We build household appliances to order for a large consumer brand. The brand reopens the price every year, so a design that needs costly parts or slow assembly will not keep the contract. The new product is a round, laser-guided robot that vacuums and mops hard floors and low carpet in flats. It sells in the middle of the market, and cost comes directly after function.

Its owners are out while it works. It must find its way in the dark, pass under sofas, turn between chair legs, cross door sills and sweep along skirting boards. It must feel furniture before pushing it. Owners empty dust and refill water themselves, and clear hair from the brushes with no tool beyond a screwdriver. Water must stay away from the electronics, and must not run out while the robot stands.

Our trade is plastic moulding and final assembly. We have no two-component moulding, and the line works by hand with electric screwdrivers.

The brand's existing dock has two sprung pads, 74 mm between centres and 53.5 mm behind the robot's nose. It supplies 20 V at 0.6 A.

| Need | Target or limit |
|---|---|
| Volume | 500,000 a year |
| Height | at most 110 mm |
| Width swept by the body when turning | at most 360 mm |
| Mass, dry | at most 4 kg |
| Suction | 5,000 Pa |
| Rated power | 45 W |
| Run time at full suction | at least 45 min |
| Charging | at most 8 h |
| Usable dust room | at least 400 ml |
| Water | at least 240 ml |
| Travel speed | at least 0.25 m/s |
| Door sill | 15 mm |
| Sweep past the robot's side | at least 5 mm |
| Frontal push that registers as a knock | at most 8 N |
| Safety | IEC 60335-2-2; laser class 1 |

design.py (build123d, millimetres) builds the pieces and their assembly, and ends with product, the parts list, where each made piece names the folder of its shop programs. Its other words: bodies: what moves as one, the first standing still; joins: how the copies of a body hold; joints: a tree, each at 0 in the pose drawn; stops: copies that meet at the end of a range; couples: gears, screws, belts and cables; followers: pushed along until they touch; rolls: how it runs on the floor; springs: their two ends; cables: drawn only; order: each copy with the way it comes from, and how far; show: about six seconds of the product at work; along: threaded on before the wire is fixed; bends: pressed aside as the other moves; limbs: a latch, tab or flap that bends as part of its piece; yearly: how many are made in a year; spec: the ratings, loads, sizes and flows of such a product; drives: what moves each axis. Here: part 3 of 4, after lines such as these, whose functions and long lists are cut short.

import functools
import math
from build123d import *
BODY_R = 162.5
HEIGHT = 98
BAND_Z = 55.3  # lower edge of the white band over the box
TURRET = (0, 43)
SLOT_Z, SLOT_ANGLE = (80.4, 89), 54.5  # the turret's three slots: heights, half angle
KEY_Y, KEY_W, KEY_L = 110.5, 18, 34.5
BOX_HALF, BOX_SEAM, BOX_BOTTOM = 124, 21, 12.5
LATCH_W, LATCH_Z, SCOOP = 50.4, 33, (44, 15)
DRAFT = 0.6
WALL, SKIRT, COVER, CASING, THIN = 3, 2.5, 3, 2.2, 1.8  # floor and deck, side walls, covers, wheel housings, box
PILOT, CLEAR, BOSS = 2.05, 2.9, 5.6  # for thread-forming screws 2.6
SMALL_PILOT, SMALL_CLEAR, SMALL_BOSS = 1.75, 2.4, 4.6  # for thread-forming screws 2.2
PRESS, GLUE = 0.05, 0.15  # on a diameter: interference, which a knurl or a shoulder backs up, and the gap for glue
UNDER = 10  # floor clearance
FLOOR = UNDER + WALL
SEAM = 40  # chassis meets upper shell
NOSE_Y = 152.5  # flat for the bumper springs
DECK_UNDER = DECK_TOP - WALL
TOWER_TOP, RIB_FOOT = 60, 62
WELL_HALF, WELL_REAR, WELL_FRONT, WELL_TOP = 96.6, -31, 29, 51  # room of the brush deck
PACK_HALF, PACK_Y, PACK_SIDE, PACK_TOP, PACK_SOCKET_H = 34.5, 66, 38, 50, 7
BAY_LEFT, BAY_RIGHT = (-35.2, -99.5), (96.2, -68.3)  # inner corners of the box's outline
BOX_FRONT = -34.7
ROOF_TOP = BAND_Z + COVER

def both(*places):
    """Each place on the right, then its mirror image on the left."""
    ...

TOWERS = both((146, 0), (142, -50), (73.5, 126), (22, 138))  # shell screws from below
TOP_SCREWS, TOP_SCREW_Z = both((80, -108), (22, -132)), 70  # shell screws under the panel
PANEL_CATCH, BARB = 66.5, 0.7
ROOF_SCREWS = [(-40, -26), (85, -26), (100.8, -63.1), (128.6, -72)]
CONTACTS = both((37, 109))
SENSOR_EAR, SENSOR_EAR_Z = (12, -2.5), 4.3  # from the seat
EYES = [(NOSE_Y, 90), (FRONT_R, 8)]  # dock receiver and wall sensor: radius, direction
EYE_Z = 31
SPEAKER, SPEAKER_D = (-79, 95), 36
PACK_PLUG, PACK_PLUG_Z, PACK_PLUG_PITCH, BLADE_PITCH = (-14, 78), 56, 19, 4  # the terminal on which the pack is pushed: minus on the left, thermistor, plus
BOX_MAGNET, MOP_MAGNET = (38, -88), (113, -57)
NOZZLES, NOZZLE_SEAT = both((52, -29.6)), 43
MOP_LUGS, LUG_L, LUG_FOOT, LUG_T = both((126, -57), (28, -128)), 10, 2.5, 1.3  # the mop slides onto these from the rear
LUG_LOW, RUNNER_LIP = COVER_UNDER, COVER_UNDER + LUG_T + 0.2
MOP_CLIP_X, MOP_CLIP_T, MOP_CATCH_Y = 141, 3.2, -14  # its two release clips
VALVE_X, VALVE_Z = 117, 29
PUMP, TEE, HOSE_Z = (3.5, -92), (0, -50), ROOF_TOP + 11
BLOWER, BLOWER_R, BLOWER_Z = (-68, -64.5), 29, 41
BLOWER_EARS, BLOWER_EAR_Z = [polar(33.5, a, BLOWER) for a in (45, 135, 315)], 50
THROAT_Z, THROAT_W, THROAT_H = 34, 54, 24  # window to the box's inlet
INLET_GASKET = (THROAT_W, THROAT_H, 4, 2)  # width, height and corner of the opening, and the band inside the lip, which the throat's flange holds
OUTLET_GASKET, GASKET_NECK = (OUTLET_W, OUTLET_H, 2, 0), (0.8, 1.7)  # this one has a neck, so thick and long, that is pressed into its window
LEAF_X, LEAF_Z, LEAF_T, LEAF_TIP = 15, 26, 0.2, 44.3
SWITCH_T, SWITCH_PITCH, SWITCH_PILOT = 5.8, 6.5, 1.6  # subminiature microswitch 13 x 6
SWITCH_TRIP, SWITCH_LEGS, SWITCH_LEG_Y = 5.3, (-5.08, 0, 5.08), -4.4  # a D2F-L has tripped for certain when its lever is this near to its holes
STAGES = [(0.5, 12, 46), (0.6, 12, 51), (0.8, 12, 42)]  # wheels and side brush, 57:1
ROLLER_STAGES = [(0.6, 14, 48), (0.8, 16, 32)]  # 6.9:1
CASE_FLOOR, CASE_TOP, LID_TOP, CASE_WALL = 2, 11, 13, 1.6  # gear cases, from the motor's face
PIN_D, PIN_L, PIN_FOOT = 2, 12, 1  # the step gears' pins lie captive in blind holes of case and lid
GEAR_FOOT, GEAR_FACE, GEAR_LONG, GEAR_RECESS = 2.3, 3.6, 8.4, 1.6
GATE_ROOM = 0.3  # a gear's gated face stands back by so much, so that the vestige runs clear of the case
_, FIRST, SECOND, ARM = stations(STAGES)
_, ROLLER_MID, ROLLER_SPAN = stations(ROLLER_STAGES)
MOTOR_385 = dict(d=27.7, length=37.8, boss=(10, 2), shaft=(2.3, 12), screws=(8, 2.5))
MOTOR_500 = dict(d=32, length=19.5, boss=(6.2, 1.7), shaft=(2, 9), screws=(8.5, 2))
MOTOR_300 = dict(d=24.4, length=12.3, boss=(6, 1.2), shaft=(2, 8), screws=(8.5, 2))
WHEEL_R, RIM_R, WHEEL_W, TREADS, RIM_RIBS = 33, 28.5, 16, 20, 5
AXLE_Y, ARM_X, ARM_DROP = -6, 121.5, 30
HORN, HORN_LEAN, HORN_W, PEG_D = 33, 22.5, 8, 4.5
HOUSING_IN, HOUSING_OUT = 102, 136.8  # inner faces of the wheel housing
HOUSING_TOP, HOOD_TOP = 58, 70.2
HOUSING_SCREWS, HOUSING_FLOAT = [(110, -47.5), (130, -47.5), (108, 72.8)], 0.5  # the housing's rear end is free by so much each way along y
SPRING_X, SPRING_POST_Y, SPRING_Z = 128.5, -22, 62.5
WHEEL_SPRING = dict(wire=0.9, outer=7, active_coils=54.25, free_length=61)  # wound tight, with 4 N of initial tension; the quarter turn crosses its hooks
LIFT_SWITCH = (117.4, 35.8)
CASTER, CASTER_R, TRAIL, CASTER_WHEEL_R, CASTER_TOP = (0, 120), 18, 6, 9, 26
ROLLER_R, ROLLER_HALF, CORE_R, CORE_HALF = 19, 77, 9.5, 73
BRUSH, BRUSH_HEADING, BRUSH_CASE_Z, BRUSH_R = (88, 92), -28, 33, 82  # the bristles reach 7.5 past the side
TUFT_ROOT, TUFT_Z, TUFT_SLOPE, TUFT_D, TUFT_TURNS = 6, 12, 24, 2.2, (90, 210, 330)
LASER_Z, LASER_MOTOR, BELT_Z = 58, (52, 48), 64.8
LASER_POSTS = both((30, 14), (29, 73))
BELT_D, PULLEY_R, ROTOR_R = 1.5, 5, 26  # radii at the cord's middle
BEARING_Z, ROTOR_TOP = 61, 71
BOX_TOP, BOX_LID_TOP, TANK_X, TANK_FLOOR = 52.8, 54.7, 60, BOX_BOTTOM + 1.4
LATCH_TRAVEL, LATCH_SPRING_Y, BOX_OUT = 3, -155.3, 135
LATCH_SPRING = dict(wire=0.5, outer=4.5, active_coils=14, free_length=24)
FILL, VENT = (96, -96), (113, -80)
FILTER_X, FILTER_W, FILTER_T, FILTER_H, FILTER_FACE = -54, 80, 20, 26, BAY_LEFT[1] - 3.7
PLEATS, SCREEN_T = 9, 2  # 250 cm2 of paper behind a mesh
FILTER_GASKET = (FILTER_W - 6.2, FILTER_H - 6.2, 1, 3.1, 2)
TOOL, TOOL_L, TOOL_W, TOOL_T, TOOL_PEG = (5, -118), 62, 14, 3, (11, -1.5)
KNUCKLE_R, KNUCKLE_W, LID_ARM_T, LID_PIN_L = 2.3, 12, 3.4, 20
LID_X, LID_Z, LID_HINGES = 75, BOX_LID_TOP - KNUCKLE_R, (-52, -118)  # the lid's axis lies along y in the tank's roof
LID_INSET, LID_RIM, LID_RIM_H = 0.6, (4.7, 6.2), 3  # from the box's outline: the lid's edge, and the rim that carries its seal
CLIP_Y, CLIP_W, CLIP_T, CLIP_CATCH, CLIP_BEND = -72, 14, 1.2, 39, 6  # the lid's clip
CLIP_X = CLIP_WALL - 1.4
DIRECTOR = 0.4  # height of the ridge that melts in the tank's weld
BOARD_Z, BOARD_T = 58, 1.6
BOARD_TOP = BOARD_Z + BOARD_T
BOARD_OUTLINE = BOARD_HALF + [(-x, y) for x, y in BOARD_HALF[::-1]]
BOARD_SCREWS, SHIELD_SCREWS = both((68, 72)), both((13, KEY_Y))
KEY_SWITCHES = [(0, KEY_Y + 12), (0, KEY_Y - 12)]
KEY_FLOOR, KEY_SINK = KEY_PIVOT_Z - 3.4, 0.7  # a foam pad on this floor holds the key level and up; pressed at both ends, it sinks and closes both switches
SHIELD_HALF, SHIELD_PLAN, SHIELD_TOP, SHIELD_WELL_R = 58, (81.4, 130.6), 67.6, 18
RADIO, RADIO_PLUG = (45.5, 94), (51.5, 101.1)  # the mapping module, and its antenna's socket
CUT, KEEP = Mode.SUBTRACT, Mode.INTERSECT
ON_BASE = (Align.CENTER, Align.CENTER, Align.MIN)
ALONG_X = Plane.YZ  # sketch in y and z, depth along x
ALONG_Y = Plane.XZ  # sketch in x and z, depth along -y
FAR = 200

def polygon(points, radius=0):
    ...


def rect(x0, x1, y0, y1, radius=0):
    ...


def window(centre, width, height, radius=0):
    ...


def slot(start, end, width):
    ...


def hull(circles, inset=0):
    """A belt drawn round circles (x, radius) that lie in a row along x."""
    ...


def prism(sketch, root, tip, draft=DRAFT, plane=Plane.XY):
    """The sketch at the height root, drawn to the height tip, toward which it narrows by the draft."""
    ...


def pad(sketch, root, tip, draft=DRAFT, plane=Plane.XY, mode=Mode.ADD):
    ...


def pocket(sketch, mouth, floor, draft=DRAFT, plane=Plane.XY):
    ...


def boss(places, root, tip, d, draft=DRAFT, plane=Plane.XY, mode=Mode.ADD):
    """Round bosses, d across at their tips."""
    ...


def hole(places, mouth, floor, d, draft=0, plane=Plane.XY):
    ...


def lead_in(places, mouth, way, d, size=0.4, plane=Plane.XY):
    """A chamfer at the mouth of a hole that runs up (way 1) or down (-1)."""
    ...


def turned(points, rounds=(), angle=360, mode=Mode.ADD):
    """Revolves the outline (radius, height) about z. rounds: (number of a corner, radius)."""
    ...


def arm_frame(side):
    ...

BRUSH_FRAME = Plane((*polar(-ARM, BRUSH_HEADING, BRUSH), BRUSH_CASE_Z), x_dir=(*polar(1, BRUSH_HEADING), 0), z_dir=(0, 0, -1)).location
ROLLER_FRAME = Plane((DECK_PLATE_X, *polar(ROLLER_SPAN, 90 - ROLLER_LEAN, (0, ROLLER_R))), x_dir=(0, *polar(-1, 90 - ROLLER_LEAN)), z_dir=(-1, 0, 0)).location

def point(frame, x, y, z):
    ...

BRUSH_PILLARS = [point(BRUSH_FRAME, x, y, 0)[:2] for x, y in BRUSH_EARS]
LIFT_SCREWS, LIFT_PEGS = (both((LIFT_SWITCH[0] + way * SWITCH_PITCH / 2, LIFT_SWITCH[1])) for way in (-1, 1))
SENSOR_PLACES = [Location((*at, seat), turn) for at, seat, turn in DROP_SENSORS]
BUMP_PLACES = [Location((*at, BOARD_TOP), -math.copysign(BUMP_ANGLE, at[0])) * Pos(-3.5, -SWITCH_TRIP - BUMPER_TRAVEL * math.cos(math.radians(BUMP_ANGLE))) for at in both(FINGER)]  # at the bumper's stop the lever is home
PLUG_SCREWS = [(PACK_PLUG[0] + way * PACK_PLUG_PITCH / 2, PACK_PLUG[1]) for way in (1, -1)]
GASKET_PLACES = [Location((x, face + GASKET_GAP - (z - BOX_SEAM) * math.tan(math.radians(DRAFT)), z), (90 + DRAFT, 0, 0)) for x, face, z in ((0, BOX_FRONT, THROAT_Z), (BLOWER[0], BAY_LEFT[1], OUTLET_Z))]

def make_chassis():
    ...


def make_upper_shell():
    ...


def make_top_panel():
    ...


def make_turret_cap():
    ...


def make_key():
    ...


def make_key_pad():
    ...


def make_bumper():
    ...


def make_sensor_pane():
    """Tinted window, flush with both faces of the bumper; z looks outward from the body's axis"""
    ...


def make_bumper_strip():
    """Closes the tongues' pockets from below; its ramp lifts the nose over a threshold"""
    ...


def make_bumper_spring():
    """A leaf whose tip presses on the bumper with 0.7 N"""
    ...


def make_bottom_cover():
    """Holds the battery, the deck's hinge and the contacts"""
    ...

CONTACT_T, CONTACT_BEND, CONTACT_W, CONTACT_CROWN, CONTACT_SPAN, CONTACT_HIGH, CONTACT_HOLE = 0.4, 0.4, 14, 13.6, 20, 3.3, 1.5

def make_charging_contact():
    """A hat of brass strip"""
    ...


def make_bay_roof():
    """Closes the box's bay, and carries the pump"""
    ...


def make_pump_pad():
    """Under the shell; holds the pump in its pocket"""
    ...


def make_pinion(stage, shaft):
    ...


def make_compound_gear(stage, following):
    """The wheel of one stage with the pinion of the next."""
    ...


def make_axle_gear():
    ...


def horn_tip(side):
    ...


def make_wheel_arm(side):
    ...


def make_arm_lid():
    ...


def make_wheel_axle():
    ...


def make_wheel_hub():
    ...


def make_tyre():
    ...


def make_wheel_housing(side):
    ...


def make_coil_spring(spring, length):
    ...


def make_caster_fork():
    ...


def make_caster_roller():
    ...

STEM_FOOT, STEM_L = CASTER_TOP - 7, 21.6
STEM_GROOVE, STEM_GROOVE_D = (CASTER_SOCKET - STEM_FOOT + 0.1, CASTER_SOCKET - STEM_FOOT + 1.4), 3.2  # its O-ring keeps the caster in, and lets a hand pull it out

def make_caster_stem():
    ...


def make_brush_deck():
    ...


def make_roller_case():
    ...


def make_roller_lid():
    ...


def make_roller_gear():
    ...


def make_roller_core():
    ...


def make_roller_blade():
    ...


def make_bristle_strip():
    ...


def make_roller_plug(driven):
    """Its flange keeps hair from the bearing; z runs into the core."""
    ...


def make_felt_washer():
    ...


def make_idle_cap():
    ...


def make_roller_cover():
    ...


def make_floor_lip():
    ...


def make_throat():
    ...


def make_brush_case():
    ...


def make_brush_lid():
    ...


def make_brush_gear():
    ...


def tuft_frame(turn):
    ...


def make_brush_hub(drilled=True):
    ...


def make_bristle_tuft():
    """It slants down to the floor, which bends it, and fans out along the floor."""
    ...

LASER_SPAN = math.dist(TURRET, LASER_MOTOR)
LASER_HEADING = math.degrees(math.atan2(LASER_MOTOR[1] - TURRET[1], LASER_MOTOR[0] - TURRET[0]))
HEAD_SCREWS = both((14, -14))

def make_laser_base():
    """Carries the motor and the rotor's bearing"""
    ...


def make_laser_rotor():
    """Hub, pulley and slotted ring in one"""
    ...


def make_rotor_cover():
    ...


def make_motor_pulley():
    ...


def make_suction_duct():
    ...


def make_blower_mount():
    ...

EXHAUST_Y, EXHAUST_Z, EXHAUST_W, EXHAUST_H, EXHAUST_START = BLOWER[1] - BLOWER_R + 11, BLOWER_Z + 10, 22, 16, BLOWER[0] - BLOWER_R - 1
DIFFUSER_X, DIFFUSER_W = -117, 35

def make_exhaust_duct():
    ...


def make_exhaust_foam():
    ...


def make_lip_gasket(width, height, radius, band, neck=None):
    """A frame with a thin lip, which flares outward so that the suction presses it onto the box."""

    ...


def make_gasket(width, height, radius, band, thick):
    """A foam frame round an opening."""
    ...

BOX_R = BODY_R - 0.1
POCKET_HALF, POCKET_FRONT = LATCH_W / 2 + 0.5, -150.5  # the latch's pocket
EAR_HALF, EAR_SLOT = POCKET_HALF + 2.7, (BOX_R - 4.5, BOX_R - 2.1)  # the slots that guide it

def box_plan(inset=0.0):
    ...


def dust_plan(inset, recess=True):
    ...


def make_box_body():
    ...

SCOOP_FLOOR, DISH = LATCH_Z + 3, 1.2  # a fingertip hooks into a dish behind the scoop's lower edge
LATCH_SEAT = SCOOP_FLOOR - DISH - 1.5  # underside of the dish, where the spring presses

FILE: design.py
def make_box_tray():
    floor, sill = BOX_BOTTOM + THIN, LATCH_Z - LATCH_TRAVEL
    with BuildPart() as tray:
        pad(box_plan(), BOX_SEAM, BOX_BOTTOM)
        chamfer(tray.edges().group_by(Axis.Z)[0], 0.8)
        with BuildSketch() as water:
            add(box_plan(THIN))
            add(rect(-EAR_HALF - THIN, EAR_HALF + THIN, -FAR, POCKET_FRONT + THIN), mode=CUT)
        pocket(water.sketch, BOX_SEAM, TANK_FLOOR)
        with BuildPart():  # energy director, all round the water
            pad(offset(water.sketch, THIN / 2 + DIRECTOR, kind=Kind.INTERSECTION, mode=Mode.PRIVATE), BOX_SEAM, BOX_SEAM + DIRECTOR, 40)
            pocket(offset(water.sketch, THIN / 2 - DIRECTOR, kind=Kind.INTERSECTION, mode=Mode.PRIVATE), BOX_SEAM, BOX_SEAM + DIRECTOR, -40)
        with BuildSketch() as dry:
            add(rect(-EAR_HALF, EAR_HALF, -FAR, POCKET_FRONT))
            Circle(BOX_R - 2, mode=KEEP)
        pocket(dry.sketch, BOX_SEAM, floor)  # under the latch
        with BuildPart():  # the wall under the latch, set back so that the seam runs on beneath it
            turned([(BOX_R - 2, BOX_SEAM), (BOX_R - 0.3, BOX_SEAM), (BOX_R - 0.5, sill + 7), (BOX_R - 1.8, sill + 7)])
            pad(rect(-LATCH_W / 2 - 0.35, LATCH_W / 2 + 0.35, -FAR, 0), BOX_SEAM, sill + 7, mode=KEEP)
            pocket(rect(-LATCH_W / 2 - 0.1, LATCH_W / 2 + 0.1, sill, HEIGHT, 9), 150, FAR, 0, ALONG_Y)
            pocket(rect(-FAR, FAR, sill + 4, HEIGHT), 150, FAR, 0, ALONG_Y)
        boss([(0, LATCH_SPRING_Y)], floor, floor + 12, 3)  # guides the spring
    return tray.part


def scoop_plan(grow):
    reach, level = (SCOOP[0] - SCOOP[1]) / 2, SCOOP_FLOOR + SCOOP[1] / 2
    return slot((-reach, level), (reach, level), SCOOP[1] + 2 * grow)


def scoop_room():
    return prism(scoop_plan(0), BOX_R - 0.3, -POCKET_FRONT + 2.2, 3, ALONG_Y)[0]


def make_latch():
    face, back, ears = BOX_R - 0.3, EAR_SLOT[0] + 0.45, EAR_SLOT[1] - 0.45
    with BuildPart() as latch:
        with BuildPart():
            pad(rect(-LATCH_W / 2, LATCH_W / 2, LATCH_Z, HEIGHT, 9), 156, FAR, plane=ALONG_Y)
            boss([(0, 0)], 0, BOX_LID_TOP, 2 * face, 0, mode=KEEP)
        with BuildPart():  # ears behind the wall
            pad(rect(-EAR_HALF + 0.45, EAR_HALF - 0.45, LATCH_Z - LATCH_TRAVEL - 0.5, BOX_TOP - THIN, 1), 150, FAR, 0, ALONG_Y)
            boss([(0, 0)], 0, HEIGHT, 2 * ears, 0, mode=KEEP)
        hole([(0, 0)], 0, HEIGHT, 2 * back)
        with BuildPart():
            pad(scoop_plan(1.5), ears, -POCKET_FRONT + 0.7, plane=ALONG_Y)
            pad(rect(-14, 14, LATCH_SEAT - 0.05, SCOOP_FLOOR), ears, -POCKET_FRONT + 0.7, plane=ALONG_Y)
            boss([(0, 0)], 0, HEIGHT, 2 * ears, 0, mode=KEEP)
        add(scoop_room(), mode=CUT)
        pocket(rect(-12.5, 12.5, SCOOP_FLOOR - DISH, SCOOP_FLOOR + 0.7), -POCKET_FRONT, face - 2, plane=ALONG_Y)
        catch = BODY_R - SKIRT - 0.5
        pad(polygon([(-catch, BAND_Z + 2.2), (-catch + 0.8, BAND_Z + 2.2), (-catch + 6.1, BOX_LID_TOP - 0.2), (-catch + 6.1, BOX_TOP - 0.8), (-catch, BOX_TOP - 0.8)]), -9, 9, 0, ALONG_X)  # tooth, with a ramp of 30 degrees
    return latch.part


def clip_window():
    """The steel that forms the clip's barb comes through the lid here"""
    return rect(CLIP_X, CLIP_X + 2.6, CLIP_Y - CLIP_W / 2 - 0.2, CLIP_Y + CLIP_W / 2 + 0.2)

def make_box_lid():
    """Hinged on the tank's roof; a fingertip pulls its clip outward and lifts it"""
    recess, catch = BOX_LID_TOP - TOOL_T, CLIP_CATCH - 0.1
    with BuildPart() as lid:
        with BuildSketch() as plan:
            add(dust_plan(LID_INSET, recess=False))
            Circle(BOX_R - 2.4, mode=KEEP)
            for y in LID_HINGES:
                add(rect(TANK_X, LID_X, y - KNUCKLE_W / 2, y + KNUCKLE_W / 2))
        pad(plan.sketch, BOX_TOP, BOX_LID_TOP, 0)
        for y in LID_HINGES:
            boss([(LID_X, LID_Z)], -y - KNUCKLE_W / 2, -y + KNUCKLE_W / 2, 2 * KNUCKLE_R, 0, ALONG_Y)
            pad(rect(TANK_X - 1.6, LID_X, y - KNUCKLE_W / 2, y + KNUCKLE_W / 2), BOX_TOP, BOX_LID_TOP - LID_ARM_T, 0)
        hole([(LID_X, LID_Z)], 0, FAR, PIN_D + 0.2, plane=ALONG_Y)
        pad(dust_plan(LID_RIM[0]), BOX_TOP, BOX_TOP - LID_RIM_H)
        pocket(dust_plan(LID_RIM[1]), BOX_TOP - LID_RIM_H, BOX_TOP)
        with BuildPart():  # the clip, whose end flares toward the finger
            barb, outer = CLIP_X + 0.2 + BARB, CLIP_X - CLIP_T
            pad(polygon([(CLIP_X, BOX_TOP), (outer - 0.15, BOX_TOP), (outer, catch - 2), (outer - 2.4, catch - 4.4), (outer - 2.4, catch - 5.6), (outer - 1.4, catch - 5.6), (barb, catch - 0.5), (barb, catch), (CLIP_X, catch)]), 0, FAR, 0, ALONG_Y)
            pad(window((CLIP_X, CLIP_Y), 12, CLIP_W), BOX_TOP, catch - 6, mode=KEEP)
        pocket(clip_window(), BOX_LID_TOP, BOX_TOP, 0)
        with BuildPart():  # holds the filter down, and against its gasket
            back, top = FILTER_FACE - FILTER_T - SCREEN_T + 0.05, BOX_SEAM + THIN + FILTER_H + 0.5
            pad(polygon([(back + 8, BOX_TOP), (back + 7.9, top), (back, top), (back - 0.05, top - 1.5), (back - 1.2, top - 4), (back - 3.5, top - 4), (back - 4, BOX_TOP)]), FILTER_X - 2, FILTER_X + 2, 0, ALONG_X)
            pad(window((FILTER_X, back), 1.6, 30), BOX_TOP, top - 5, mode=KEEP)
        pad(window(TOOL, TOOL_L + 10 + 2 * THIN, TOOL_W + 2 * THIN, 3), BOX_TOP, recess - THIN, 0)
        pocket(window(TOOL, TOOL_L + 10, TOOL_W + 0.5, 1.2), BOX_LID_TOP, recess, 0)  # for the cleaning tool
        boss([(TOOL[0] + TOOL_PEG[0], TOOL[1] + TOOL_PEG[1])], recess, BOX_LID_TOP - 0.2, 4, 0)  # which is pushed onto this peg
        boss([BOX_MAGNET], BOX_TOP, recess - 1.6, 9, 0)
        hole([BOX_MAGNET], BOX_LID_TOP, recess, 6.15)
    return lid.part


def make_cleaning_tool():
    """A comb at one end, a hook with a blade at the other"""
    end = TOOL_L / 2
    with BuildPart() as tool:
        with BuildSketch() as plan:
            add(window((0, 0), TOOL_L, TOOL_W, 1))
            with Locations((4 - end, 0)), GridLocations(1, 2.7, 1, 4):
                SlotOverall(14, 1.3, mode=CUT)
            add(slot((end - 6, 0), (end - 18, TOOL_W / 2 + 2), 3), mode=CUT)
        pad(plan.sketch, 0, TOOL_T, 0)
        pocket(window((-5, 0), 22, TOOL_W - 4, 2), TOOL_T, 1.5, 0)
        hole([TOOL_PEG], 0, TOOL_T, 4 - PRESS)
        lead_in([TOOL_PEG], 0, 1, 4 - PRESS)
        pocket(window((end - 6, -0.5), 7.2, 8.2), TOOL_T, 1.5, 0)  # seat of the blade
    return tool.part


def make_lid_seal():
    """A channel that is pressed onto the lid's rim, with a fin that the chamber's wall bends"""
    (outer, inner), rim = LID_RIM, BOX_TOP - LID_RIM_H
    foot = rim - 0.6
    with BuildPart() as seal:
        pad(dust_plan(outer - 1), foot, BOX_TOP, 0)
        pad(offset(dust_plan(2.6), 0.8, mode=Mode.PRIVATE), foot, rim, 0)
        pocket(dust_plan(inner + 0.8), foot, BOX_TOP, 0)
        pocket(dust_plan(outer + 0.15) - dust_plan(inner - 0.15), BOX_TOP, rim, 0)
    return seal.part


def make_dust_flap():
    with BuildPart() as flap:
        pad(window((0, 0), THROAT_W - 4, THROAT_H - 0.5, 2), 0, 0.5, 0)  # hangs by its upper edge, and the air lifts it
    return flap.part


def make_fill_plug():
    with BuildPart() as plug:
        turned([(0, 1.6), (9.5, 1.6), (9.5, 0), (7.25, 0), (7.25, -1.9), (7.7, -2.5), (6.6, -4.5), (5, -4.5), (5, 0), (0, 0)])
        pad(slot((0, 0), (0, 12), 7), 0, 1.6, 0)
    return plug.part


def make_tank_grommet():
    """One narrow bead seals on the coupling's spigot; it holds the check valve; z runs into the tank"""
    with BuildPart() as grommet:
        turned([(1.35, 0.4), (2.2, -0.8), (5, -0.8), (5, 0), (3.65, 0), (3.65, 1.9), (4.3, 2.3), (2.9, 5), (2.7, 9), (1.25, 9), (1.25, 4.7), (1.8, 4.2), (1.8, 1.2), (1.35, 0.7)])
    return grommet.part


# Mop

MOP_R, PAD_T, MOP_FRONT, MOP_SHOULDER = 154, 3, -27, AXLE_Y - WHEEL_R - 6
MOP_TOP, RUNNER_TOP = PAD_T + COVER, UNDER - 0.2
DRIP_X, DRIP_Y = (16, 40, 64, 88), -44  # holes that spread the water over the cloth
TAPES, TAPE = both((50, -35), (48, -116)), (80, 12, 0.5)


def mop_plan(radius, front):
    """It stands back for the wheels."""
    with BuildSketch() as plan:
        Circle(radius)
        add(rect(-FAR, FAR, front, FAR), mode=CUT)
        for side in (1, -1):
            add(rect(side * (HOUSING_IN - 2), side * FAR, MOP_SHOULDER + front - MOP_FRONT, FAR, 5), mode=CUT)
    return plan.sketch


def runner_window(at):
    """The steel that forms a runner's lip comes through the plate here."""
    x, y = at
    return rect(x + math.copysign(2.1, x), x + math.copysign(2.4 + LUG_FOOT, x), y - LUG_L / 2 - 0.2, y + LUG_L / 2 + 0.3)


def mop_clip(side):
    """An arm with a barb at its tip, and a thumb pad that is pressed inward to free it."""
    inner, outer, thumb = MOP_CLIP_X, MOP_CLIP_X + MOP_CLIP_T, MOP_SHOULDER + 17
    arm = [(inner, MOP_SHOULDER - 5), (outer, MOP_SHOULDER - 5), (outer, MOP_CATCH_Y + 0.2), (outer + 0.2 + BARB, MOP_CATCH_Y + 0.2), (outer + 0.2 + BARB, MOP_CATCH_Y + 1.2), (outer - 0.6, MOP_CATCH_Y + 6), (inner, MOP_CATCH_Y + 6)]
    with BuildSketch() as plan:
        add(polygon([(side * x, y) for x, y in arm][::side]))
        add(rect(side * (outer - 1), side * (MOP_R + 1), thumb - 1, thumb + 1))
        add(window((side * (MOP_R + 1.5), thumb), 2.4, 14, 0.8))
    return plan.sketch


def make_mop_plate():
    """It slides in from the rear, until its runners' closed ends meet the lugs and its clips catch."""
    with BuildPart() as plate:
        pad(mop_plan(MOP_R - 2, MOP_FRONT), PAD_T, MOP_TOP, 0)
        with BuildSketch() as ribs:
            Circle(MOP_R - 3)
            Circle(MOP_R - 4.4, mode=CUT)
            for x in range(-90, 91, 45):
                add(window((x, 0), 1.3, 2 * FAR))
            for y in (-50, -95):
                add(window((0, y), 2 * FAR, 1.3))
            Circle(MOP_R - 3, mode=KEEP)
            add(rect(-FAR, FAR, -49.35, FAR), mode=CUT)
            for x, y in MOP_LUGS:
                add(rect(x - math.copysign(1, x), x + math.copysign(3 + LUG_FOOT, x), y, FAR), mode=CUT)  # the lugs pass here
        pad(ribs.sketch, MOP_TOP, RUNNER_TOP)
        boss([MOP_MAGNET], MOP_TOP, UNDER - 1, 8.8)
        hole([MOP_MAGNET], UNDER - 1, UNDER - 4, 6.15)
        for x, y in MOP_LUGS:
            way, rear = math.copysign(1, x), y - LUG_L / 2 - 0.1
            pad(rect(x + (2.3 + LUG_FOOT) * way, x + (4.1 + LUG_FOOT) * way, rear - 1.8, y + LUG_L / 2), MOP_TOP, RUNNER_TOP)
            pad(rect(x, x + (3 + LUG_FOOT) * way, rear - 1.8, rear), MOP_TOP, RUNNER_TOP)
            pad(rect(x + 2.3 * way, x + (3 + LUG_FOOT) * way, rear - 1, y + LUG_L / 2 - 0.1), RUNNER_LIP, RUNNER_TOP, 0)
            pocket(polygon([(y + LUG_L / 2 - 2, RUNNER_LIP), (y + LUG_L / 2, RUNNER_LIP), (y + LUG_L / 2, RUNNER_LIP + 0.6)]), x + 2 * way, x + (2.3 + LUG_FOOT) * way, 0, ALONG_X)
            pocket(runner_window((x, y)), PAD_T, RUNNER_LIP)
        for side in (1, -1):
            pad(mop_clip(side), PAD_T, RUNNER_TOP)
            with BuildSketch() as gutter:  # under a nozzle
                level = NOZZLES[0][1] - 0.7
                add(slot((side * DRIP_X[0], level), (side * DRIP_X[-1], level), 3.8))
                for x in DRIP_X:
                    add(slot((side * x, level), (side * x, DRIP_Y), 2.2))
            pocket(gutter.sketch, MOP_TOP, MOP_TOP - 1.4, 0)
        hole(both(*[(x, DRIP_Y) for x in DRIP_X]), MOP_TOP, PAD_T, 1.5)
    return plate.part


def make_tape():
    with BuildPart() as tape:
        pad(window((0, 0), *TAPE[:2], 2), 0, TAPE[2], 0)
    return tape.part


def make_mop_pad():
    with BuildPart() as cloth:
        pad(mop_plan(MOP_R, MOP_FRONT - 0.5), 0, PAD_T + 0.6, 0)  # the plate presses it to the floor
    return cloth.part


# Main board and its shield


def make_main_board():
    with BuildPart() as board:
        pad(polygon(BOARD_OUTLINE, 2), 0, BOARD_T, 0)
        hole(BOARD_SCREWS + SHIELD_SCREWS, 0, BOARD_T, 2.7)
        hole([point(place, x, SWITCH_LEG_Y, 0)[:2] for place in BUMP_PLACES for x in SWITCH_LEGS], 0, BOARD_T, 1.2)
    return board.part


@functools.cache
def shield_body(inset):
    with BuildPart() as body:
        pad(rect(-SHIELD_HALF + inset, SHIELD_HALF - inset, SHIELD_PLAN[0] + inset, SHIELD_PLAN[1] - inset, 4 - inset), BOARD_TOP, SHIELD_TOP - inset, 2)
        hole([(0, KEY_Y)], SHIELD_TOP, BOARD_TOP + 1.2 - inset, 2 * (SHIELD_WELL_R - 1.6 + inset), 2)
    return body.part


def shield_notch():
    """The antenna's lead leaves here."""
    return window((SHIELD_HALF, RADIO_PLUG[1]), 6, 4)


def make_board_shield():
    with BuildPart() as shield:
        add(shield_body(0))
        add(shield_body(1.2), mode=CUT)
        pocket(window((0, KEY_Y), 12.5, 31, 3), BOARD_TOP + 1.2, BOARD_TOP, 0)
        hole(SHIELD_SCREWS, BOARD_TOP + 1.2, BOARD_TOP, CLEAR)
        pocket(shield_notch(), BOARD_TOP, BOARD_TOP + 5.5, 2)
    return shield.part


# Bought parts


def make_screw(d, length, head, high, point):
    """Pan head with a cross recess; the head bears on z = 0."""
    tip = (0.1 * d, -length, 0.8 * d) if point else (0.38 * d, -length, 0.12 * d)
    with BuildPart() as screw:
        turned([(0, -length), tip[:2], (d / 2, tip[2] - length), (d / 2, 0), (head / 2, 0), (head / 2, 0.55 * high), (0.32 * head, high), (0, high)])
        with Locations((0, 0, high)), PolarLocations(0, 2, 0, 180):
            Box(0.5 * head, 0.12 * head, high, mode=CUT)
    return screw.part


def make_countersunk_screw(d=2.6, length=10, head=5):
    """Thread-forming; the top of the head lies on z = 0."""
    with BuildPart() as screw:
        turned([(0, -length), (0.3, -length), (d / 2, 1.6 - length), (d / 2, (d - head) / 2 - 0.1), (head / 2, -0.1), (head / 2, 0), (0, 0)])
        with PolarLocations(0, 2, 0, 180):
            Box(2.6, 0.6, 2, mode=CUT)
    return screw.part


def make_dowel(d, length):
    with BuildPart() as pin:
        Cylinder(d / 2, length, align=ON_BASE)
        chamfer(pin.edges().filter_by(GeomType.CIRCLE), d / 10)
    return pin.part


def make_ring(bore, outside, length, edge=0.0):
    """A bush, a bearing's ring, a coil or a magnet."""
    with BuildPart() as ring:
        Cylinder(outside / 2, length, align=ON_BASE)
        Cylinder(bore / 2, length, align=ON_BASE, mode=CUT)
        if edge:
            chamfer(ring.edges().filter_by(GeomType.CIRCLE), edge)
    return ring.part


def make_o_ring(bore, cord):
    with BuildPart() as ring:
        Torus((bore + cord) / 2, cord / 2)
    return ring.part


def make_motor(d, length, boss, shaft, screws):
    """Brushed motor in its can; the face lies on z = 0."""
    with BuildPart() as motor:
        turned([(0, boss[1]), (boss[0] / 2, boss[1]), (boss[0] / 2, 0), (d / 2, 0), (d / 2, 2.5 - length), (d / 2 - 0.5, 2.5 - length), (d / 2 - 0.5, -length), (boss[0] / 2, -length), (boss[0] / 2, -length - 1.5), (0, -length - 1.5)], [(3, 0.9)])
        hole([(0, 0)], boss[1], -length - 1.5, shaft[0] + 0.04)
        hole([(0, screws[0]), (0, -screws[0])], 0, -5, screws[1])
        for side in (1, -1):
            pad(window((0, side * d / 3), 2.6, 0.5), -length, -length - 2.5, 0)  # terminals
    return motor.part


def make_motor_shaft(motor, tail=1.0):
    with BuildPart() as shaft:
        boss([(0, 0)], -motor["length"] - tail, motor["shaft"][1], motor["shaft"][0], 0)
        chamfer(shaft.edges().group_by(Axis.Z)[-1], 0.2)
    return shaft.part


def make_encoder_board():
    """Soldered on the motor's terminals, with its Hall sensor and socket."""
    face = -MOTOR_385["length"] - 2.5
    with BuildPart() as board:
        boss([(0, 0)], face, face - 1.2, 26, 0)
        hole([(0, 0)], face, face - 1.2, 5)
        pad(window((8.6, 0), 1.6, 4), face - 1.2, face - 4.4, 0)
        pad(window((-10, 0), 3.6, 10), face - 1.2, face - 5.2, 0)
    return board.part


def make_belt():
    with BuildPart() as belt:
        middle = hull([(0, ROTOR_R + 0.05), (LASER_SPAN, PULLEY_R + 0.05)]).wire()
        run = middle.edges().filter_by(GeomType.LINE)[0]
        with BuildSketch(Plane(run @ 0.5, z_dir=run % 0.5)):
            Circle(BELT_D / 2)
        sweep(path=middle)
    return belt.part


SWITCH_HINGE, SWITCH_SLOPE, SWITCH_LEVER = (-5.4, SWITCH_TRIP - 0.15, SWITCH_T / 2), 12.5, 12.8


def make_switch_case(angled=False):
    """With straight terminals, or with angled ones that go down through a board."""
    with BuildPart() as case:
        pad(rect(-6.4, 6.4, -1.5, 4.95, 0.4), 0, SWITCH_T, 0)
        hole(both((SWITCH_PITCH / 2, 0)), 0, SWITCH_T, 2.1)
        with Locations(SWITCH_HINGE):
            Cylinder(0.65, 3.4, mode=CUT)
        for x in SWITCH_LEGS:
            pad(rect(x - 0.4, x + 0.4, -1, SWITCH_LEG_Y - 0.2), SWITCH_T / 2 - 0.4, SWITCH_T / 2 + 0.4, 0)
            if angled:
                pad(window((x, SWITCH_LEG_Y), 0.8, 0.4), SWITCH_T / 2, -BOARD_T - 1.5, 0)
    return case.part


def make_switch_lever():
    with BuildPart() as lever, Locations(Location(SWITCH_HINGE, SWITCH_SLOPE)):
        Cylinder(0.6, 3.2)
        Box(SWITCH_LEVER, 0.3, 3.2, align=(Align.MIN, Align.CENTER, Align.CENTER))
    return lever.part


def make_tact_body():
    with BuildPart() as body:
        pad(window((0, 0), 6, 6), 0, 3.5, 0)
        for y in (2.25, -2.25):
            pad(window((0, y), 9, 0.7), 0, 0.3, 0)
        hole([(0, 0)], 3.5, 1.75, 3.6)
    return body.part


def make_tact_button():
    with BuildPart() as button:
        boss([(0, 0)], 2, 5, 3.5, 0)
    return button.part


def make_battery():
    """Four 18650 cells, two by two, in a sleeve with their protection board."""
    cell = PACK_SIDE / 4
    with BuildPart() as pack:
        with BuildSketch(ALONG_X):
            with GridLocations(2 * cell, 2 * cell, 2, 2):
                Circle(cell)
            Rectangle(PACK_SIDE - 3, PACK_SIDE - 3 - cell)
            Rectangle(PACK_SIDE - 3 - cell, PACK_SIDE - 3)
        extrude(amount=PACK_HALF, both=True)
        socket = (PACK_PLUG[0], PACK_PLUG[1] - PACK_Y)
        pad(window(socket, 13, 6.2, 1), cell, 2 * cell + PACK_SOCKET_H, 0)  # it stands on the cells, and rises through the room's roof
        with Locations(socket), GridLocations(BLADE_PITCH, 1, 3, 1):
            pocket(window((0, 0), 0.8, 4.6), 2 * cell + PACK_SOCKET_H, 2 * cell + 1, 0)
    return pack.part


def make_battery_terminal():
    """Three blades, which enter the pack's socket from above and end 1.5 over the cells."""
    with BuildPart() as terminal:
        pad(slot(*PLUG_SCREWS, 5), PACK_PLUG_Z, PACK_PLUG_Z + 1.2, 0)
        pad(window(PACK_PLUG, 13.4, 5), PACK_PLUG_Z, PACK_PLUG_Z - 0.5, 0)
        with Locations(PACK_PLUG), GridLocations(BLADE_PITCH, 1, 3, 1):
            pad(window((0, 0), 0.8, 4), PACK_PLUG_Z - 0.5, PACK_TOP - 0.5, 0)
        hole(PLUG_SCREWS, PACK_PLUG_Z, PACK_PLUG_Z + 1.2, SMALL_CLEAR)
    return terminal.part


def make_battery_pad():
    with BuildPart() as foam:
        pad(window((0, -2), 60, 18, 2), 0, 3, 0)
    return foam.part


def make_blower_housing():
    outlet = (EXHAUST_Y - BLOWER[1], EXHAUST_Z - BLOWER_Z)
    ears = [(x - BLOWER[0], y - BLOWER[1]) for x, y in BLOWER_EARS]
    with BuildPart() as housing:
        turned([(0, 0), (BLOWER_R - 0.3, 0), (BLOWER_R - 0.3, 20), (15, 20), (15, 26), (6, 26), (6, 27), (17, 27), (17, 28.2), (0, 28.2)], [(1, 1.5), (2, 1.5)])  # volute, stator, driver board
        pad(window(outlet, EXHAUST_W, EXHAUST_H, 1.5), 0, EXHAUST_START - BLOWER[0] - 3, 0, ALONG_X)
        for x, y in ears:
            pad(slot((x, y), (0.8 * x, 0.8 * y), 6.4), BLOWER_EAR_Z - BLOWER_Z, BLOWER_EAR_Z - BLOWER_Z + 2, 0)
        hole(ears, 0, 20, CLEAR)
        hole([(0, 0)], 1.5, 18.5, 2 * BLOWER_R - 4)
        pocket(window(outlet, EXHAUST_W - 3.6, EXHAUST_H - 3), -1, -FAR, 0, ALONG_X)
        hole([(0, 0)], 0, 1.5, 24)
        hole([(0, 0)], 18.5, 25.5, 3.05)
        pad(window((0, 12), 10, 4), 28.2, 31, 0)  # socket
    return housing.part


def make_impeller():
    with BuildPart() as impeller:
        turned([(12, 2.2), (23, 2.2), (23, 3.4), (12, 3.4)])
        turned([(0, 11), (2, 11), (8, 16.6), (23, 16.6), (23, 18), (1.5, 18), (1.5, 25.4), (0, 25.4)])
        with PolarLocations(16, 9):
            pad(polygon([(-5, -3), (-4.4, -3.7), (6, 3.3), (5.4, 4)]), 3.4, 16.6, 0)
    return impeller.part


def make_pump():
    with BuildPart() as pump:
        pad(window((0, 0), 14, 16), 0, 14, 0)
        boss([(0, 7.5)], 8, 28, 12, 0, ALONG_Y)
        boss(both((3.5, HOSE_Z - ROOF_TOP)), -8, -14, 2.6, 0, ALONG_Y)
    return pump.part


def make_water_coupling():
    """Elbow; z runs from its bend into the tank's grommet."""
    with BuildPart() as elbow:
        turned([(0, -2.5), (2.5, -2.5), (2.5, 6.6), (1.5, 6.6), (1.5, 11), (1.1, 11.8), (0, 11.8)])
        boss([(0, 0)], 0, -9, 2.6, 0, ALONG_Y)
        hole([(0, 0)], -0.7, 11.8, 1.5)
        hole([(0, 0)], 0, -9, 1.4, plane=ALONG_Y)
    return elbow.part


def make_check_valve():
    """With a barb at one end; z runs into the tank."""
    with BuildPart() as valve:
        turned([(0.75, -4), (1.2, -4), (1.6, -2), (1.35, -2), (1.35, 0), (3.3, 0), (3.3, 6), (1.3, 6), (1.3, 11), (0.75, 11)])
    return valve.part


def make_hose_tee():
    with BuildPart() as tee:
        boss([(0, 0)], -8, 8, 2.6, 0, ALONG_X)
        boss([(0, 0)], 0, 8, 2.6, 0, ALONG_Y)
        Box(4.6, 4.6, 4.6)
    return tee.part


def make_speaker():
    with BuildPart() as speaker:
        turned([(16, 0), (SPEAKER_D / 2, 0), (SPEAKER_D / 2, 2), (12, 7), (12, 16), (0, 16), (0, 3), (6, 4)])
    return speaker.part


def make_drop_sensor():
    with BuildPart() as sensor:
        pad(window((0, 0), 18, 6), 0, 5.5, 0)
        pad(window((0, 0), 15, 4), 0, -1.6, 0)
        pad(slot((7, -0.5), SENSOR_EAR, 4.8), SENSOR_EAR_Z, 5.5, 0)
        hole([SENSOR_EAR], 0, 5.5, SMALL_CLEAR)
        hole(both((3.5, 0)), -1.6, -0.6, 3)  # emitter and receiver
    return sensor.part


def make_eye():
    """Infrared module; its flanges take the chassis's wall between them."""
    high = SEAM - EYE_Z
    with BuildPart() as eye:
        pad(rect(-7, 7, -9, 1), 0, high, 0)
        for y0, y1 in ((0.1, 1), (-4.2, -3)):
            pad(rect(-8.5, 8.5, y0, y1), 0, high, 0)
        hole(both((3.2, high / 2)), -1, 0, 4.5, plane=ALONG_Y)
    return eye.part


def make_ranging_head():
    """Board, laser barrel and camera; the camera looks 83 degrees from their base line."""
    low, level = ROTOR_TOP + 4, sum(SLOT_Z) / 2
    with BuildPart() as head:
        pad(polygon([(-17.5, -17), (17.5, -17), (17.5, 17), (-17.5, 17)], 2.5), low, low + 1.2, 0)
        pad(rect(-16.5, 16.5, -2, 12, 1), low + 1.2, level + 5.5, 0)
        boss([(11, level)], -12, -23, 8, 0, ALONG_Y)
        with Locations(Location((-10, 10, 0), -7)):
            boss([(0, level)], 0, -11, 7, 0, ALONG_Y)
        pad(window((0, -10), 8, 8), low + 1.2, low + 2.4, 0)
        boss([(0, 0)], low, ROTOR_TOP - 1, 3, 0)  # the data link's diode looks down the axis
        hole(HEAD_SCREWS, low, low + 1.2, SMALL_CLEAR)
    return head.part


def make_light_gate():
    with BuildPart() as gate:
        pad(window((0, 0), 5.3, 7.5), LASER_Z - 1.5, LASER_Z + 4.2, 0)
        pocket(window((0, 0), 6, 3.2), LASER_Z + 4.2, LASER_Z + 2, 0)
    return gate.part


def make_data_receiver():
    """Its photodiode stands in the base's bore, on the rotor's axis."""
    with BuildPart() as receiver:
        pad(window((0, 0), 9, 9, 0.5), LASER_Z, LASER_Z - 1.2, 0)
        boss([(0, 0)], LASER_Z, LASER_Z + 5, 4.7, 0)
        fillet(receiver.edges().group_by(Axis.Z)[-1], 1.8)
    return receiver.part


def make_filter():
    """The pleats lie level, so that they lead the air along to the outlet."""
    with BuildPart() as cassette:
        pad(window((0, 0), FILTER_W, FILTER_H), 0, FILTER_T, 0)
        pocket(window((0, 0), FILTER_W - 3, FILTER_H - 3), 1, FILTER_T, 0)
        pocket(window((0, 0), FILTER_W - 6, FILTER_H - 6), 0, 1, 0)
        folds = [(-FILTER_H / 2 + 1.3 + k * (FILTER_H - 2.6) / (2 * PLEATS), 1 + (FILTER_T - 3.5) * (k % 2)) for k in range(2 * PLEATS + 1)]
        pad(polygon(folds + [(y, z + 2.4) for y, z in folds[::-1]]), 1 - FILTER_W / 2, FILTER_W / 2 - 1, 0, ALONG_X)
    return cassette.part


def make_pre_filter():
    """Mesh in a frame, which keeps hair and fluff off the paper."""
    with BuildPart() as screen:
        pad(window((0, 0), FILTER_W, FILTER_H), 0, SCREEN_T, 0)
        with GridLocations(FILTER_W / 4 - 1, 1, 4, 1):
            pocket(window((0, 0), FILTER_W / 4 - 2.5, FILTER_H - 4, 1), 0, SCREEN_T - 0.3, 0)
    return screen.part


def make_vent():
    with BuildPart() as vent:
        Cylinder(4, 0.3, align=ON_BASE)
    return vent.part


def make_detector():
    with BuildPart() as detector:
        pad(window((0, 0), 10, 6, 0.5), 0, 1, 0)
        pad(window((1, 0), 3, 1.6), 1, 2, 0)
    return detector.part


def make_magnet():
    with BuildPart() as magnet:
        Cylinder(3, 3, align=ON_BASE)
    return magnet.part


def make_tool_blade():
    with BuildPart() as blade:
        pad(polygon([(-3.5, 0), (3.5, 0), (3.5, 0.4), (-1.5, 0.4)]), -4, 4, 0, ALONG_Y)
    return blade.part


def make_antenna():
    with BuildPart() as antenna:
        pad(window((0, 0), 10, 40, 1), 0, 0.5, 0)
    return antenna.part


# Places


def down(places, z):
    """Screws that are driven from above."""
    return [Location((x, y, z)) for x, y in places]


def up(places, z):
    return [Location((x, y, z), (180, 0, 0)) for x, y in places]


def facing(origin, way, across=(1, 0, 0)):
    return Plane(origin, x_dir=across, z_dir=way).location


def switch_place(side, at, z):
    """Lying flat, with the lever's tip outward."""
    return Location((at[0], at[1], z)) if side > 0 else Location((-at[0], at[1], z + SWITCH_T), (0, 180, 0))


def motor_screws(frame, motor):
    return [frame * Pos(0, way * motor["screws"][0], CASE_FLOOR) for way in (1, -1)]


def spring_ends(side):
    """The crowns of its hooks, which lie round the housing's post and the peg of the arm's horn."""
    post, peg = Vector(side * SPRING_X, SPRING_POST_Y, SPRING_Z), Vector(point(arm_frame(side), *horn_tip(side), SPRING_X - ARM_X))
    reach = (peg - post).normalized() * (PEG_D + WHEEL_SPRING["wire"]) / 2
    return post - reach, peg + reach


SIDES = (1, -1)
ARMS = [arm_frame(side) for side in SIDES]
TRAINS = [*ARMS, BRUSH_FRAME]
AXLES = [frame * Pos(ARM, 0, 0) for frame in ARMS]
SWITCHES = [switch_place(side, LIFT_SWITCH, HOUSING_TOP) for side in SIDES]
TURRET_AT, ROLLER_AT = Pos(*TURRET), Pos(0, 0, ROLLER_R)
LASER_MOTOR_AT = Pos(*LASER_MOTOR, LASER_Z)
BRUSH_AT = Location((*BRUSH, 0), BRUSH_HEADING)
UPSIDE_DOWN = Rot(180, 0, 0)
WHEEL_SPRING_LENGTH = round((spring_ends(1)[1] - spring_ends(1)[0]).length, 1)
LATCH_SPRING_FOOT = BOX_BOTTOM + THIN
LATCH_SPRING_LENGTH = round(LATCH_SEAT - LATCH_SPRING_FOOT, 1)
COUPLING = (VALVE_X, BAY_RIGHT[1] + 8, VALVE_Z)
ANTENNA = (86, -2, WELL_TOP + WALL)
TOOL_AT = Pos(*TOOL, BOX_LID_TOP - TOOL_T)
GROMMET_AT = Location((VALVE_X, BAY_RIGHT[1] - 0.08, VALVE_Z), (90, 0, 0))
LEANING = 90 - DRAFT  # a drafted wall that looks to the rear
FILTER_AT = Location((FILTER_X, FILTER_FACE, BOX_SEAM + THIN + FILTER_H / 2 + 0.02), (LEANING, 0, 0))

if __name__ == "__main__":
    first_gear, second_gear = make_compound_gear(*STAGES[:2]), make_compound_gear(*STAGES[1:])
    screw, small_screw = make_screw(2.6, 8, 4.9, 2.16, True), make_screw(2.2, 6.5, 4.2, 1.83, True)
    sunk_screw, gear_pin = make_countersunk_screw(), make_dowel(PIN_D, PIN_L)
    motor, long_shaft = make_motor(**MOTOR_385), make_motor_shaft(MOTOR_385, 7.5)
    short_screw, motor_screw, small_motor_screw = make_screw(2.2, 5, 4.2, 1.83, True), make_screw(2.5, 5, 5, 2.1, False), make_screw(2, 4, 4, 1.6, False)
    long_screw, switch_screw, roof_screw = make_screw(2.2, 19, 4.2, 1.83, True), make_screw(2, 10, 3.8, 1.66, True), make_screw(2.6, 10, 4.9, 2.16, True)
    pane, leaf, contact, drop_sensor = make_sensor_pane(), make_bumper_spring(), make_charging_contact(), make_drop_sensor()
    switch_case, angled_switch, switch_lever, tact_body, tact_button = make_switch_case(), make_switch_case(True), make_switch_lever(), make_tact_body(), make_tact_button()
    arm_lid, axle, axle_gear, hub, tyre = make_arm_lid(), make_wheel_axle(), make_axle_gear(), make_wheel_hub(), make_tyre()
    pinion, bush, wheel_spring = make_pinion(STAGES[0], 2.3), make_ring(4.04, 8, 4, 0.2), make_coil_spring(WHEEL_SPRING, WHEEL_SPRING_LENGTH)
    encoder_board, encoder_magnet = make_encoder_board(), make_ring(2.3 - PRESS, 14, 3)
    blade, bristles, felt, tuft = make_roller_blade(), make_bristle_strip(), make_felt_washer(), make_bristle_tuft()
    detector, magnet, tape = make_detector(), make_magnet(), make_tape()
    along_roller = tuple(ROLLER_FRAME.x_axis.direction)
    assembly = Compound(children=[
        Location() * make_chassis(),  # Chassis-1
        Location() * make_upper_shell(),  # Upper shell-1
        Location() * make_top_panel(),  # Top panel-1
        TURRET_AT * make_turret_cap(),  # Turret cap-1
        Location() * make_key(),  # Key-1
        Pos(0, 0, KEY_FLOOR) * make_key_pad(),  # Key pad-1
        Location() * make_bottom_cover(),  # Bottom cover-1
        Location() * make_bay_roof(),  # Bay roof-1
        Location() * make_bumper(),  # Bumper-1
        Location() * make_bumper_strip(),  # Bumper strip-1
        *[Rot(0, 0, direction - 90) * Location((0, 0, EYE_Z + 4.5), (-90, 0, 0)) * pane for _, direction in EYES],  # Sensor pane
        *[facing((side * LEAF_X, NOSE_Y, LEAF_Z), (0, 1, 0), (side, 0, 0)) * leaf for side in SIDES],  # Bumper spring
        *[facing((side * LEAF_X, NOSE_Y + LEAF_T, LEAF_Z), (0, 1, 0)) * short_screw for side in SIDES],  # Spring screw
        *[Pos(*at, UNDER - CONTACT_HIGH) * contact for at in CONTACTS],  # Charging contact
        *[place * drop_sensor for place in SENSOR_PLACES],  # Drop sensor
        *[place * Pos(*SENSOR_EAR, SENSOR_EAR_Z + 1.2) * small_screw for place in SENSOR_PLACES],  # Sensor screw
        Rot(0, 0, EYES[0][1] - 90) * Pos(0, EYES[0][0], EYE_Z) * make_eye(),  # Dock receiver-1
        Rot(0, 0, EYES[1][1] - 90) * Pos(0, EYES[1][0], EYE_Z) * make_eye(),  # Wall sensor-1
        Pos(*SPEAKER, FLOOR) * make_speaker(),  # Speaker-1
        Pos(*ANTENNA) * make_antenna(),  # Antenna-1
        *[Pos(*at, z) * detector for at, z in ((BOX_MAGNET, ROOF_TOP), (MOP_MAGNET, FLOOR))],  # Detector
        *[Pos(*at, z) * magnet for at, z in ((BOX_MAGNET, BOX_LID_TOP - 3), (MOP_MAGNET, UNDER - 4))],  # Magnet
        Pos(0, PACK_Y, UNDER + PACK_SIDE / 2) * make_battery(),  # Battery-1
        Pos(0, PACK_Y, UNDER + PACK_SIDE) * make_battery_pad(),  # Battery pad-1
        Location() * make_battery_terminal(),  # Battery terminal-1
        *[place * small_screw for place in down(PLUG_SCREWS, PACK_PLUG_Z + 1.2)],  # Terminal screw
        Pos(0, 0, BOARD_Z) * make_main_board(),  # Main board-1
        Location() * make_board_shield(),  # Board shield-1
        *[Pos(*at, BOARD_TOP) * tact_body for at in KEY_SWITCHES],  # Key switch
        *[Pos(*at, BOARD_TOP) * tact_button for at in KEY_SWITCHES],  # Key switch button
        *[place * switch_case for place in SWITCHES],  # Microswitch
        *[place * switch_lever for place in SWITCHES],  # Microswitch lever
        *[place * angled_switch for place in BUMP_PLACES],  # Bumper switch
        *[place * switch_lever for place in BUMP_PLACES],  # Bumper switch lever
        *[place * switch_screw for place in down(LIFT_SCREWS, HOUSING_TOP + SWITCH_T)],  # Switch screw
        Location() * make_wheel_housing(1),  # Right wheel housing-1
        Location() * make_wheel_housing(-1),  # Left wheel housing-1
        ARMS[0] * make_wheel_arm(1),  # Right wheel arm-1
        ARMS[1] * make_wheel_arm(-1),  # Left wheel arm-1
        *[frame * arm_lid for frame in ARMS],  # Arm lid
        *[frame * motor for frame in ARMS],  # Wheel motor
        *[frame * long_shaft for frame in ARMS],  # Wheel motor shaft
        *[frame * encoder_board for frame in ARMS],  # Encoder board
        *[frame * Pos(0, 0, -MOTOR_385["length"] - 7.3) * encoder_magnet for frame in ARMS],  # Encoder magnet
        *[frame * Pos(0, 0, GEAR_FOOT) * pinion for frame in ARMS],  # Wheel pinion
        *[frame * Pos(FIRST, 0, GEAR_FOOT) * first_gear for frame in TRAINS],  # First gear

        *[frame * Pos(SECOND, 0, GEAR_FOOT + GEAR_LONG) * UPSIDE_DOWN * second_gear for frame in TRAINS],  # Second gear
        *[frame * Pos(x, 0, PIN_FOOT) * gear_pin for frame in TRAINS for x in (FIRST, SECOND)],  # Gear pin
        ROLLER_FRAME * Pos(ROLLER_MID, 0, PIN_FOOT) * gear_pin,  # Gear pin-7
        *[frame * axle_gear for frame in AXLES],  # Axle gear
        *[frame * axle for frame in AXLES],  # Wheel axle
        *[frame * Pos(0, 0, z) * bush for frame in AXLES for z in (CASE_FLOOR - 4, -11)],  # Axle bush
        *[frame * hub for frame in AXLES],  # Wheel hub
        *[frame * tyre for frame in AXLES],  # Tyre
        *[facing(post, peg - post) * wheel_spring for post, peg in map(spring_ends, SIDES)],  # Wheel spring
        Pos(*CASTER) * make_caster_fork(),  # Caster fork-1
        Pos(*CASTER, STEM_FOOT) * make_caster_stem(),  # Caster stem-1
        Pos(*CASTER, STEM_FOOT + sum(STEM_GROOVE) / 2) * make_o_ring(STEM_GROOVE_D, 0.8),  # Caster ring-1
        Location((CASTER[0], CASTER[1] - TRAIL, CASTER_WHEEL_R), (0, 90, 0)) * make_caster_roller(),  # Caster roller-1
        Location((CASTER[0] - 10, CASTER[1] - TRAIL, CASTER_WHEEL_R), (0, 90, 0)) * make_dowel(2.5, 20),  # Caster pin-1
        Location() * make_brush_deck(),  # Brush deck-1
        Location() * make_roller_cover(),  # Roller cover-1
        Pos(0, -17.5) * make_floor_lip(),  # Floor lip-1
        ALONG_Y.location * make_throat(),  # Throat-1
        ROLLER_FRAME * make_roller_case(),  # Roller gear case-1
        ROLLER_FRAME * make_roller_lid(),  # Roller gear lid-1
        ROLLER_FRAME * motor,  # Roller motor-1
        ROLLER_FRAME * make_motor_shaft(MOTOR_385),  # Roller motor shaft-1
        ROLLER_FRAME * Pos(0, 0, GEAR_FOOT + GEAR_LONG - GATE_ROOM - GEAR_FACE - 0.6) * make_pinion(ROLLER_STAGES[0], 2.3),  # Roller pinion-1
        ROLLER_FRAME * Pos(ROLLER_MID, 0, GEAR_FOOT + GEAR_LONG) * UPSIDE_DOWN * make_compound_gear(*ROLLER_STAGES),  # Roller step gear-1
        ROLLER_FRAME * Pos(ROLLER_SPAN, 0, 0) * make_roller_gear(),  # Roller drive gear-1
        ROLLER_FRAME * Pos(ROLLER_SPAN, 0, CASE_FLOOR - 4) * make_ring(10, 14, 4, 0.2),  # Roller bush-1
        ROLLER_AT * make_roller_core(),  # Roller core-1
        *[ROLLER_AT * Rot(turn, 0, 0) * blade for turn in (0, 180)],  # Roller blade
        *[ROLLER_AT * Rot(turn, 0, 0) * bristles for turn in (0, 180)],  # Bristle strip
        facing((-CORE_HALF, 0, ROLLER_R), (1, 0, 0), along_roller) * make_roller_plug(True),  # Drive plug-1
        facing((CORE_HALF, 0, ROLLER_R), (-1, 0, 0), along_roller) * make_roller_plug(False),  # Idle plug-1
        *[facing((side * (CORE_HALF + 2), 0, ROLLER_R), (side, 0, 0), (0, 1, 0)) * felt for side in SIDES],  # Felt washer
        facing((CORE_HALF - 5, 0, ROLLER_R), (1, 0, 0), (0, 1, 0)) * make_dowel(3, 12),  # Idle pin-1
        facing((ROLLER_HALF + 0.2, 0, ROLLER_R), (1, 0, 0), (0, 1, 0)) * make_ring(3, 4.3, 3),  # Idle bearing inner-1
        facing((ROLLER_HALF + 0.2, 0, ROLLER_R), (1, 0, 0), (0, 1, 0)) * make_ring(4.4, 7, 3),  # Idle bearing outer-1
        facing((ROLLER_HALF, 0, ROLLER_R), (1, 0, 0), (0, 1, 0)) * make_idle_cap(),  # Idle cap-1
        BRUSH_FRAME * make_brush_case(),  # Side brush case-1
        BRUSH_FRAME * make_brush_lid(),  # Side brush lid-1
        BRUSH_FRAME * make_motor(**MOTOR_500),  # Side brush motor-1
        BRUSH_FRAME * make_motor_shaft(MOTOR_500),  # Side brush motor shaft-1
        BRUSH_FRAME * Pos(0, 0, GEAR_FOOT) * make_pinion(STAGES[0], 2),  # Side brush pinion-1
        BRUSH_FRAME * Pos(ARM, 0, 0) * make_brush_gear(),  # Side brush gear-1
        BRUSH_AT * make_brush_hub(),  # Side brush hub-1
        *[BRUSH_AT * tuft_frame(turn) * tuft for turn in TUFT_TURNS],  # Bristle tuft
        TURRET_AT * make_laser_base(),  # Laser base-1
        TURRET_AT * make_laser_rotor(),  # Laser rotor-1
        TURRET_AT * make_rotor_cover(),  # Rotor cover-1
        TURRET_AT * make_ranging_head(),  # Ranging head-1
        Pos(*TURRET, BEARING_Z) * make_ring(25, 28.8, 7),  # Laser bearing inner-1
        Pos(*TURRET, BEARING_Z) * make_ring(28.9, 37, 7),  # Laser bearing outer-1
        Pos(*TURRET, BEARING_Z + 1) * make_ring(9.1, 14, 5),  # Fixed coil-1
        Pos(*TURRET, BEARING_Z + 1) * make_ring(16, 20.9, 7),  # Turning coil-1
        Pos(TURRET[0], TURRET[1] - 24.6) * make_light_gate(),  # Light gate-1
        TURRET_AT * make_data_receiver(),  # Data receiver-1
        LASER_MOTOR_AT * make_motor(**MOTOR_300),  # Laser motor-1
        LASER_MOTOR_AT * make_motor_shaft(MOTOR_300),  # Laser motor shaft-1
        Pos(*LASER_MOTOR) * make_motor_pulley(),  # Motor pulley-1
        Location((*TURRET, BELT_Z), LASER_HEADING) * make_belt(),  # Laser belt-1
        Location() * make_suction_duct(),  # Suction duct-1
        Pos(*BLOWER, BLOWER_Z - 2) * make_blower_mount(),  # Blower mount-1
        Pos(*BLOWER, BLOWER_Z) * make_blower_housing(),  # Blower-1
        Pos(*BLOWER, BLOWER_Z) * make_impeller(),  # Impeller-1
        Location() * make_exhaust_duct(),  # Exhaust duct-1
        facing((DIFFUSER_X - 1, EXHAUST_Y + (DIFFUSER_W - EXHAUST_W) / 2, EXHAUST_Z), (-1, 0, 0), (0, 1, 0)) * make_exhaust_foam(),  # Exhaust foam-1
        GASKET_PLACES[0] * make_lip_gasket(*INLET_GASKET),  # Inlet gasket-1
        GASKET_PLACES[1] * make_lip_gasket(*OUTLET_GASKET, GASKET_NECK),  # Outlet gasket-1
        Pos(*PUMP, ROOF_TOP) * make_pump(),  # Pump-1
        Pos(*PUMP, DECK_UNDER - 2) * make_pump_pad(),  # Pump pad-1
        Location(COUPLING, (90, 0, 0)) * make_water_coupling(),  # Water coupling-1
        Pos(*TEE, HOSE_Z) * make_hose_tee(),  # Hose tee-1
        Location() * make_box_body(),  # Box body-1
        Location() * make_box_tray(),  # Box tray-1
        Location() * make_box_lid(),  # Box lid-1
        *[facing((LID_X, y - LID_PIN_L / 2, LID_Z), (0, 1, 0)) * make_dowel(PIN_D, LID_PIN_L) for y in LID_HINGES],  # Lid pin
        Location() * make_lid_seal(),  # Lid seal-1
        TOOL_AT * make_cleaning_tool(),  # Cleaning tool-1
        TOOL_AT * Pos(TOOL_L / 2 - 6, -0.5, 1.5) * make_tool_blade(),  # Tool blade-1
        Location() * make_latch(),  # Latch-1
        Pos(0, LATCH_SPRING_Y, LATCH_SPRING_FOOT) * make_coil_spring(LATCH_SPRING, LATCH_SPRING_LENGTH),  # Latch spring-1
        Location((0, BOX_FRONT - 2.28, THROAT_Z + 1.5), (LEANING, 0, 0)) * make_dust_flap(),  # Dust flap-1
        FILTER_AT * make_filter(),  # Filter-1
        FILTER_AT * Pos(0, 0, FILTER_T) * make_pre_filter(),  # Pre-filter-1
        FILTER_AT * Pos(0, 0, -FILTER_GASKET[-1]) * make_gasket(*FILTER_GASKET),  # Filter gasket-1
        Pos(*FILL, BOX_TOP) * make_fill_plug(),  # Fill plug-1
        Pos(*VENT, BOX_TOP) * make_vent(),  # Tank vent-1
        GROMMET_AT * make_tank_grommet(),  # Tank grommet-1
        GROMMET_AT * Pos(0, 0, 9) * make_check_valve(),  # Check valve-1
        Location() * make_mop_plate(),  # Mop plate-1
        *[Pos(*at, PAD_T - TAPE[2]) * tape for at in TAPES],  # Hook tape
        *[Pos(*at, PAD_T - 2 * TAPE[2]) * tape for at in TAPES],  # Loop tape
        Location() * make_mop_pad(),  # Mop pad-1
        *[place * screw for place in up(TOWERS, TOWER_TOP - 2) + down(TOP_SCREWS, TOP_SCREW_Z)],  # Shell screw
        *[place * screw for place in down(both(*HOUSING_SCREWS), WHEEL_R + CASING)],  # Housing screw
        *[place * screw for place in down(BRUSH_PILLARS, BRUSH_CASE_Z - CASE_TOP)],  # Side brush drive screw
        *[place * screw for place in down(BLOWER_EARS, BLOWER_EAR_Z + 2)],  # Blower screw
        *[place * roof_screw for place in down(ROOF_SCREWS, ROOF_TOP)],  # Roof screw
        *[place * screw for place in down(LASER_POSTS, LASER_Z + 2)],  # Laser screw
        *[place * screw for place in down(BOARD_SCREWS, BOARD_TOP) + down(SHIELD_SCREWS, BOARD_TOP + 1.2)],  # Board screw
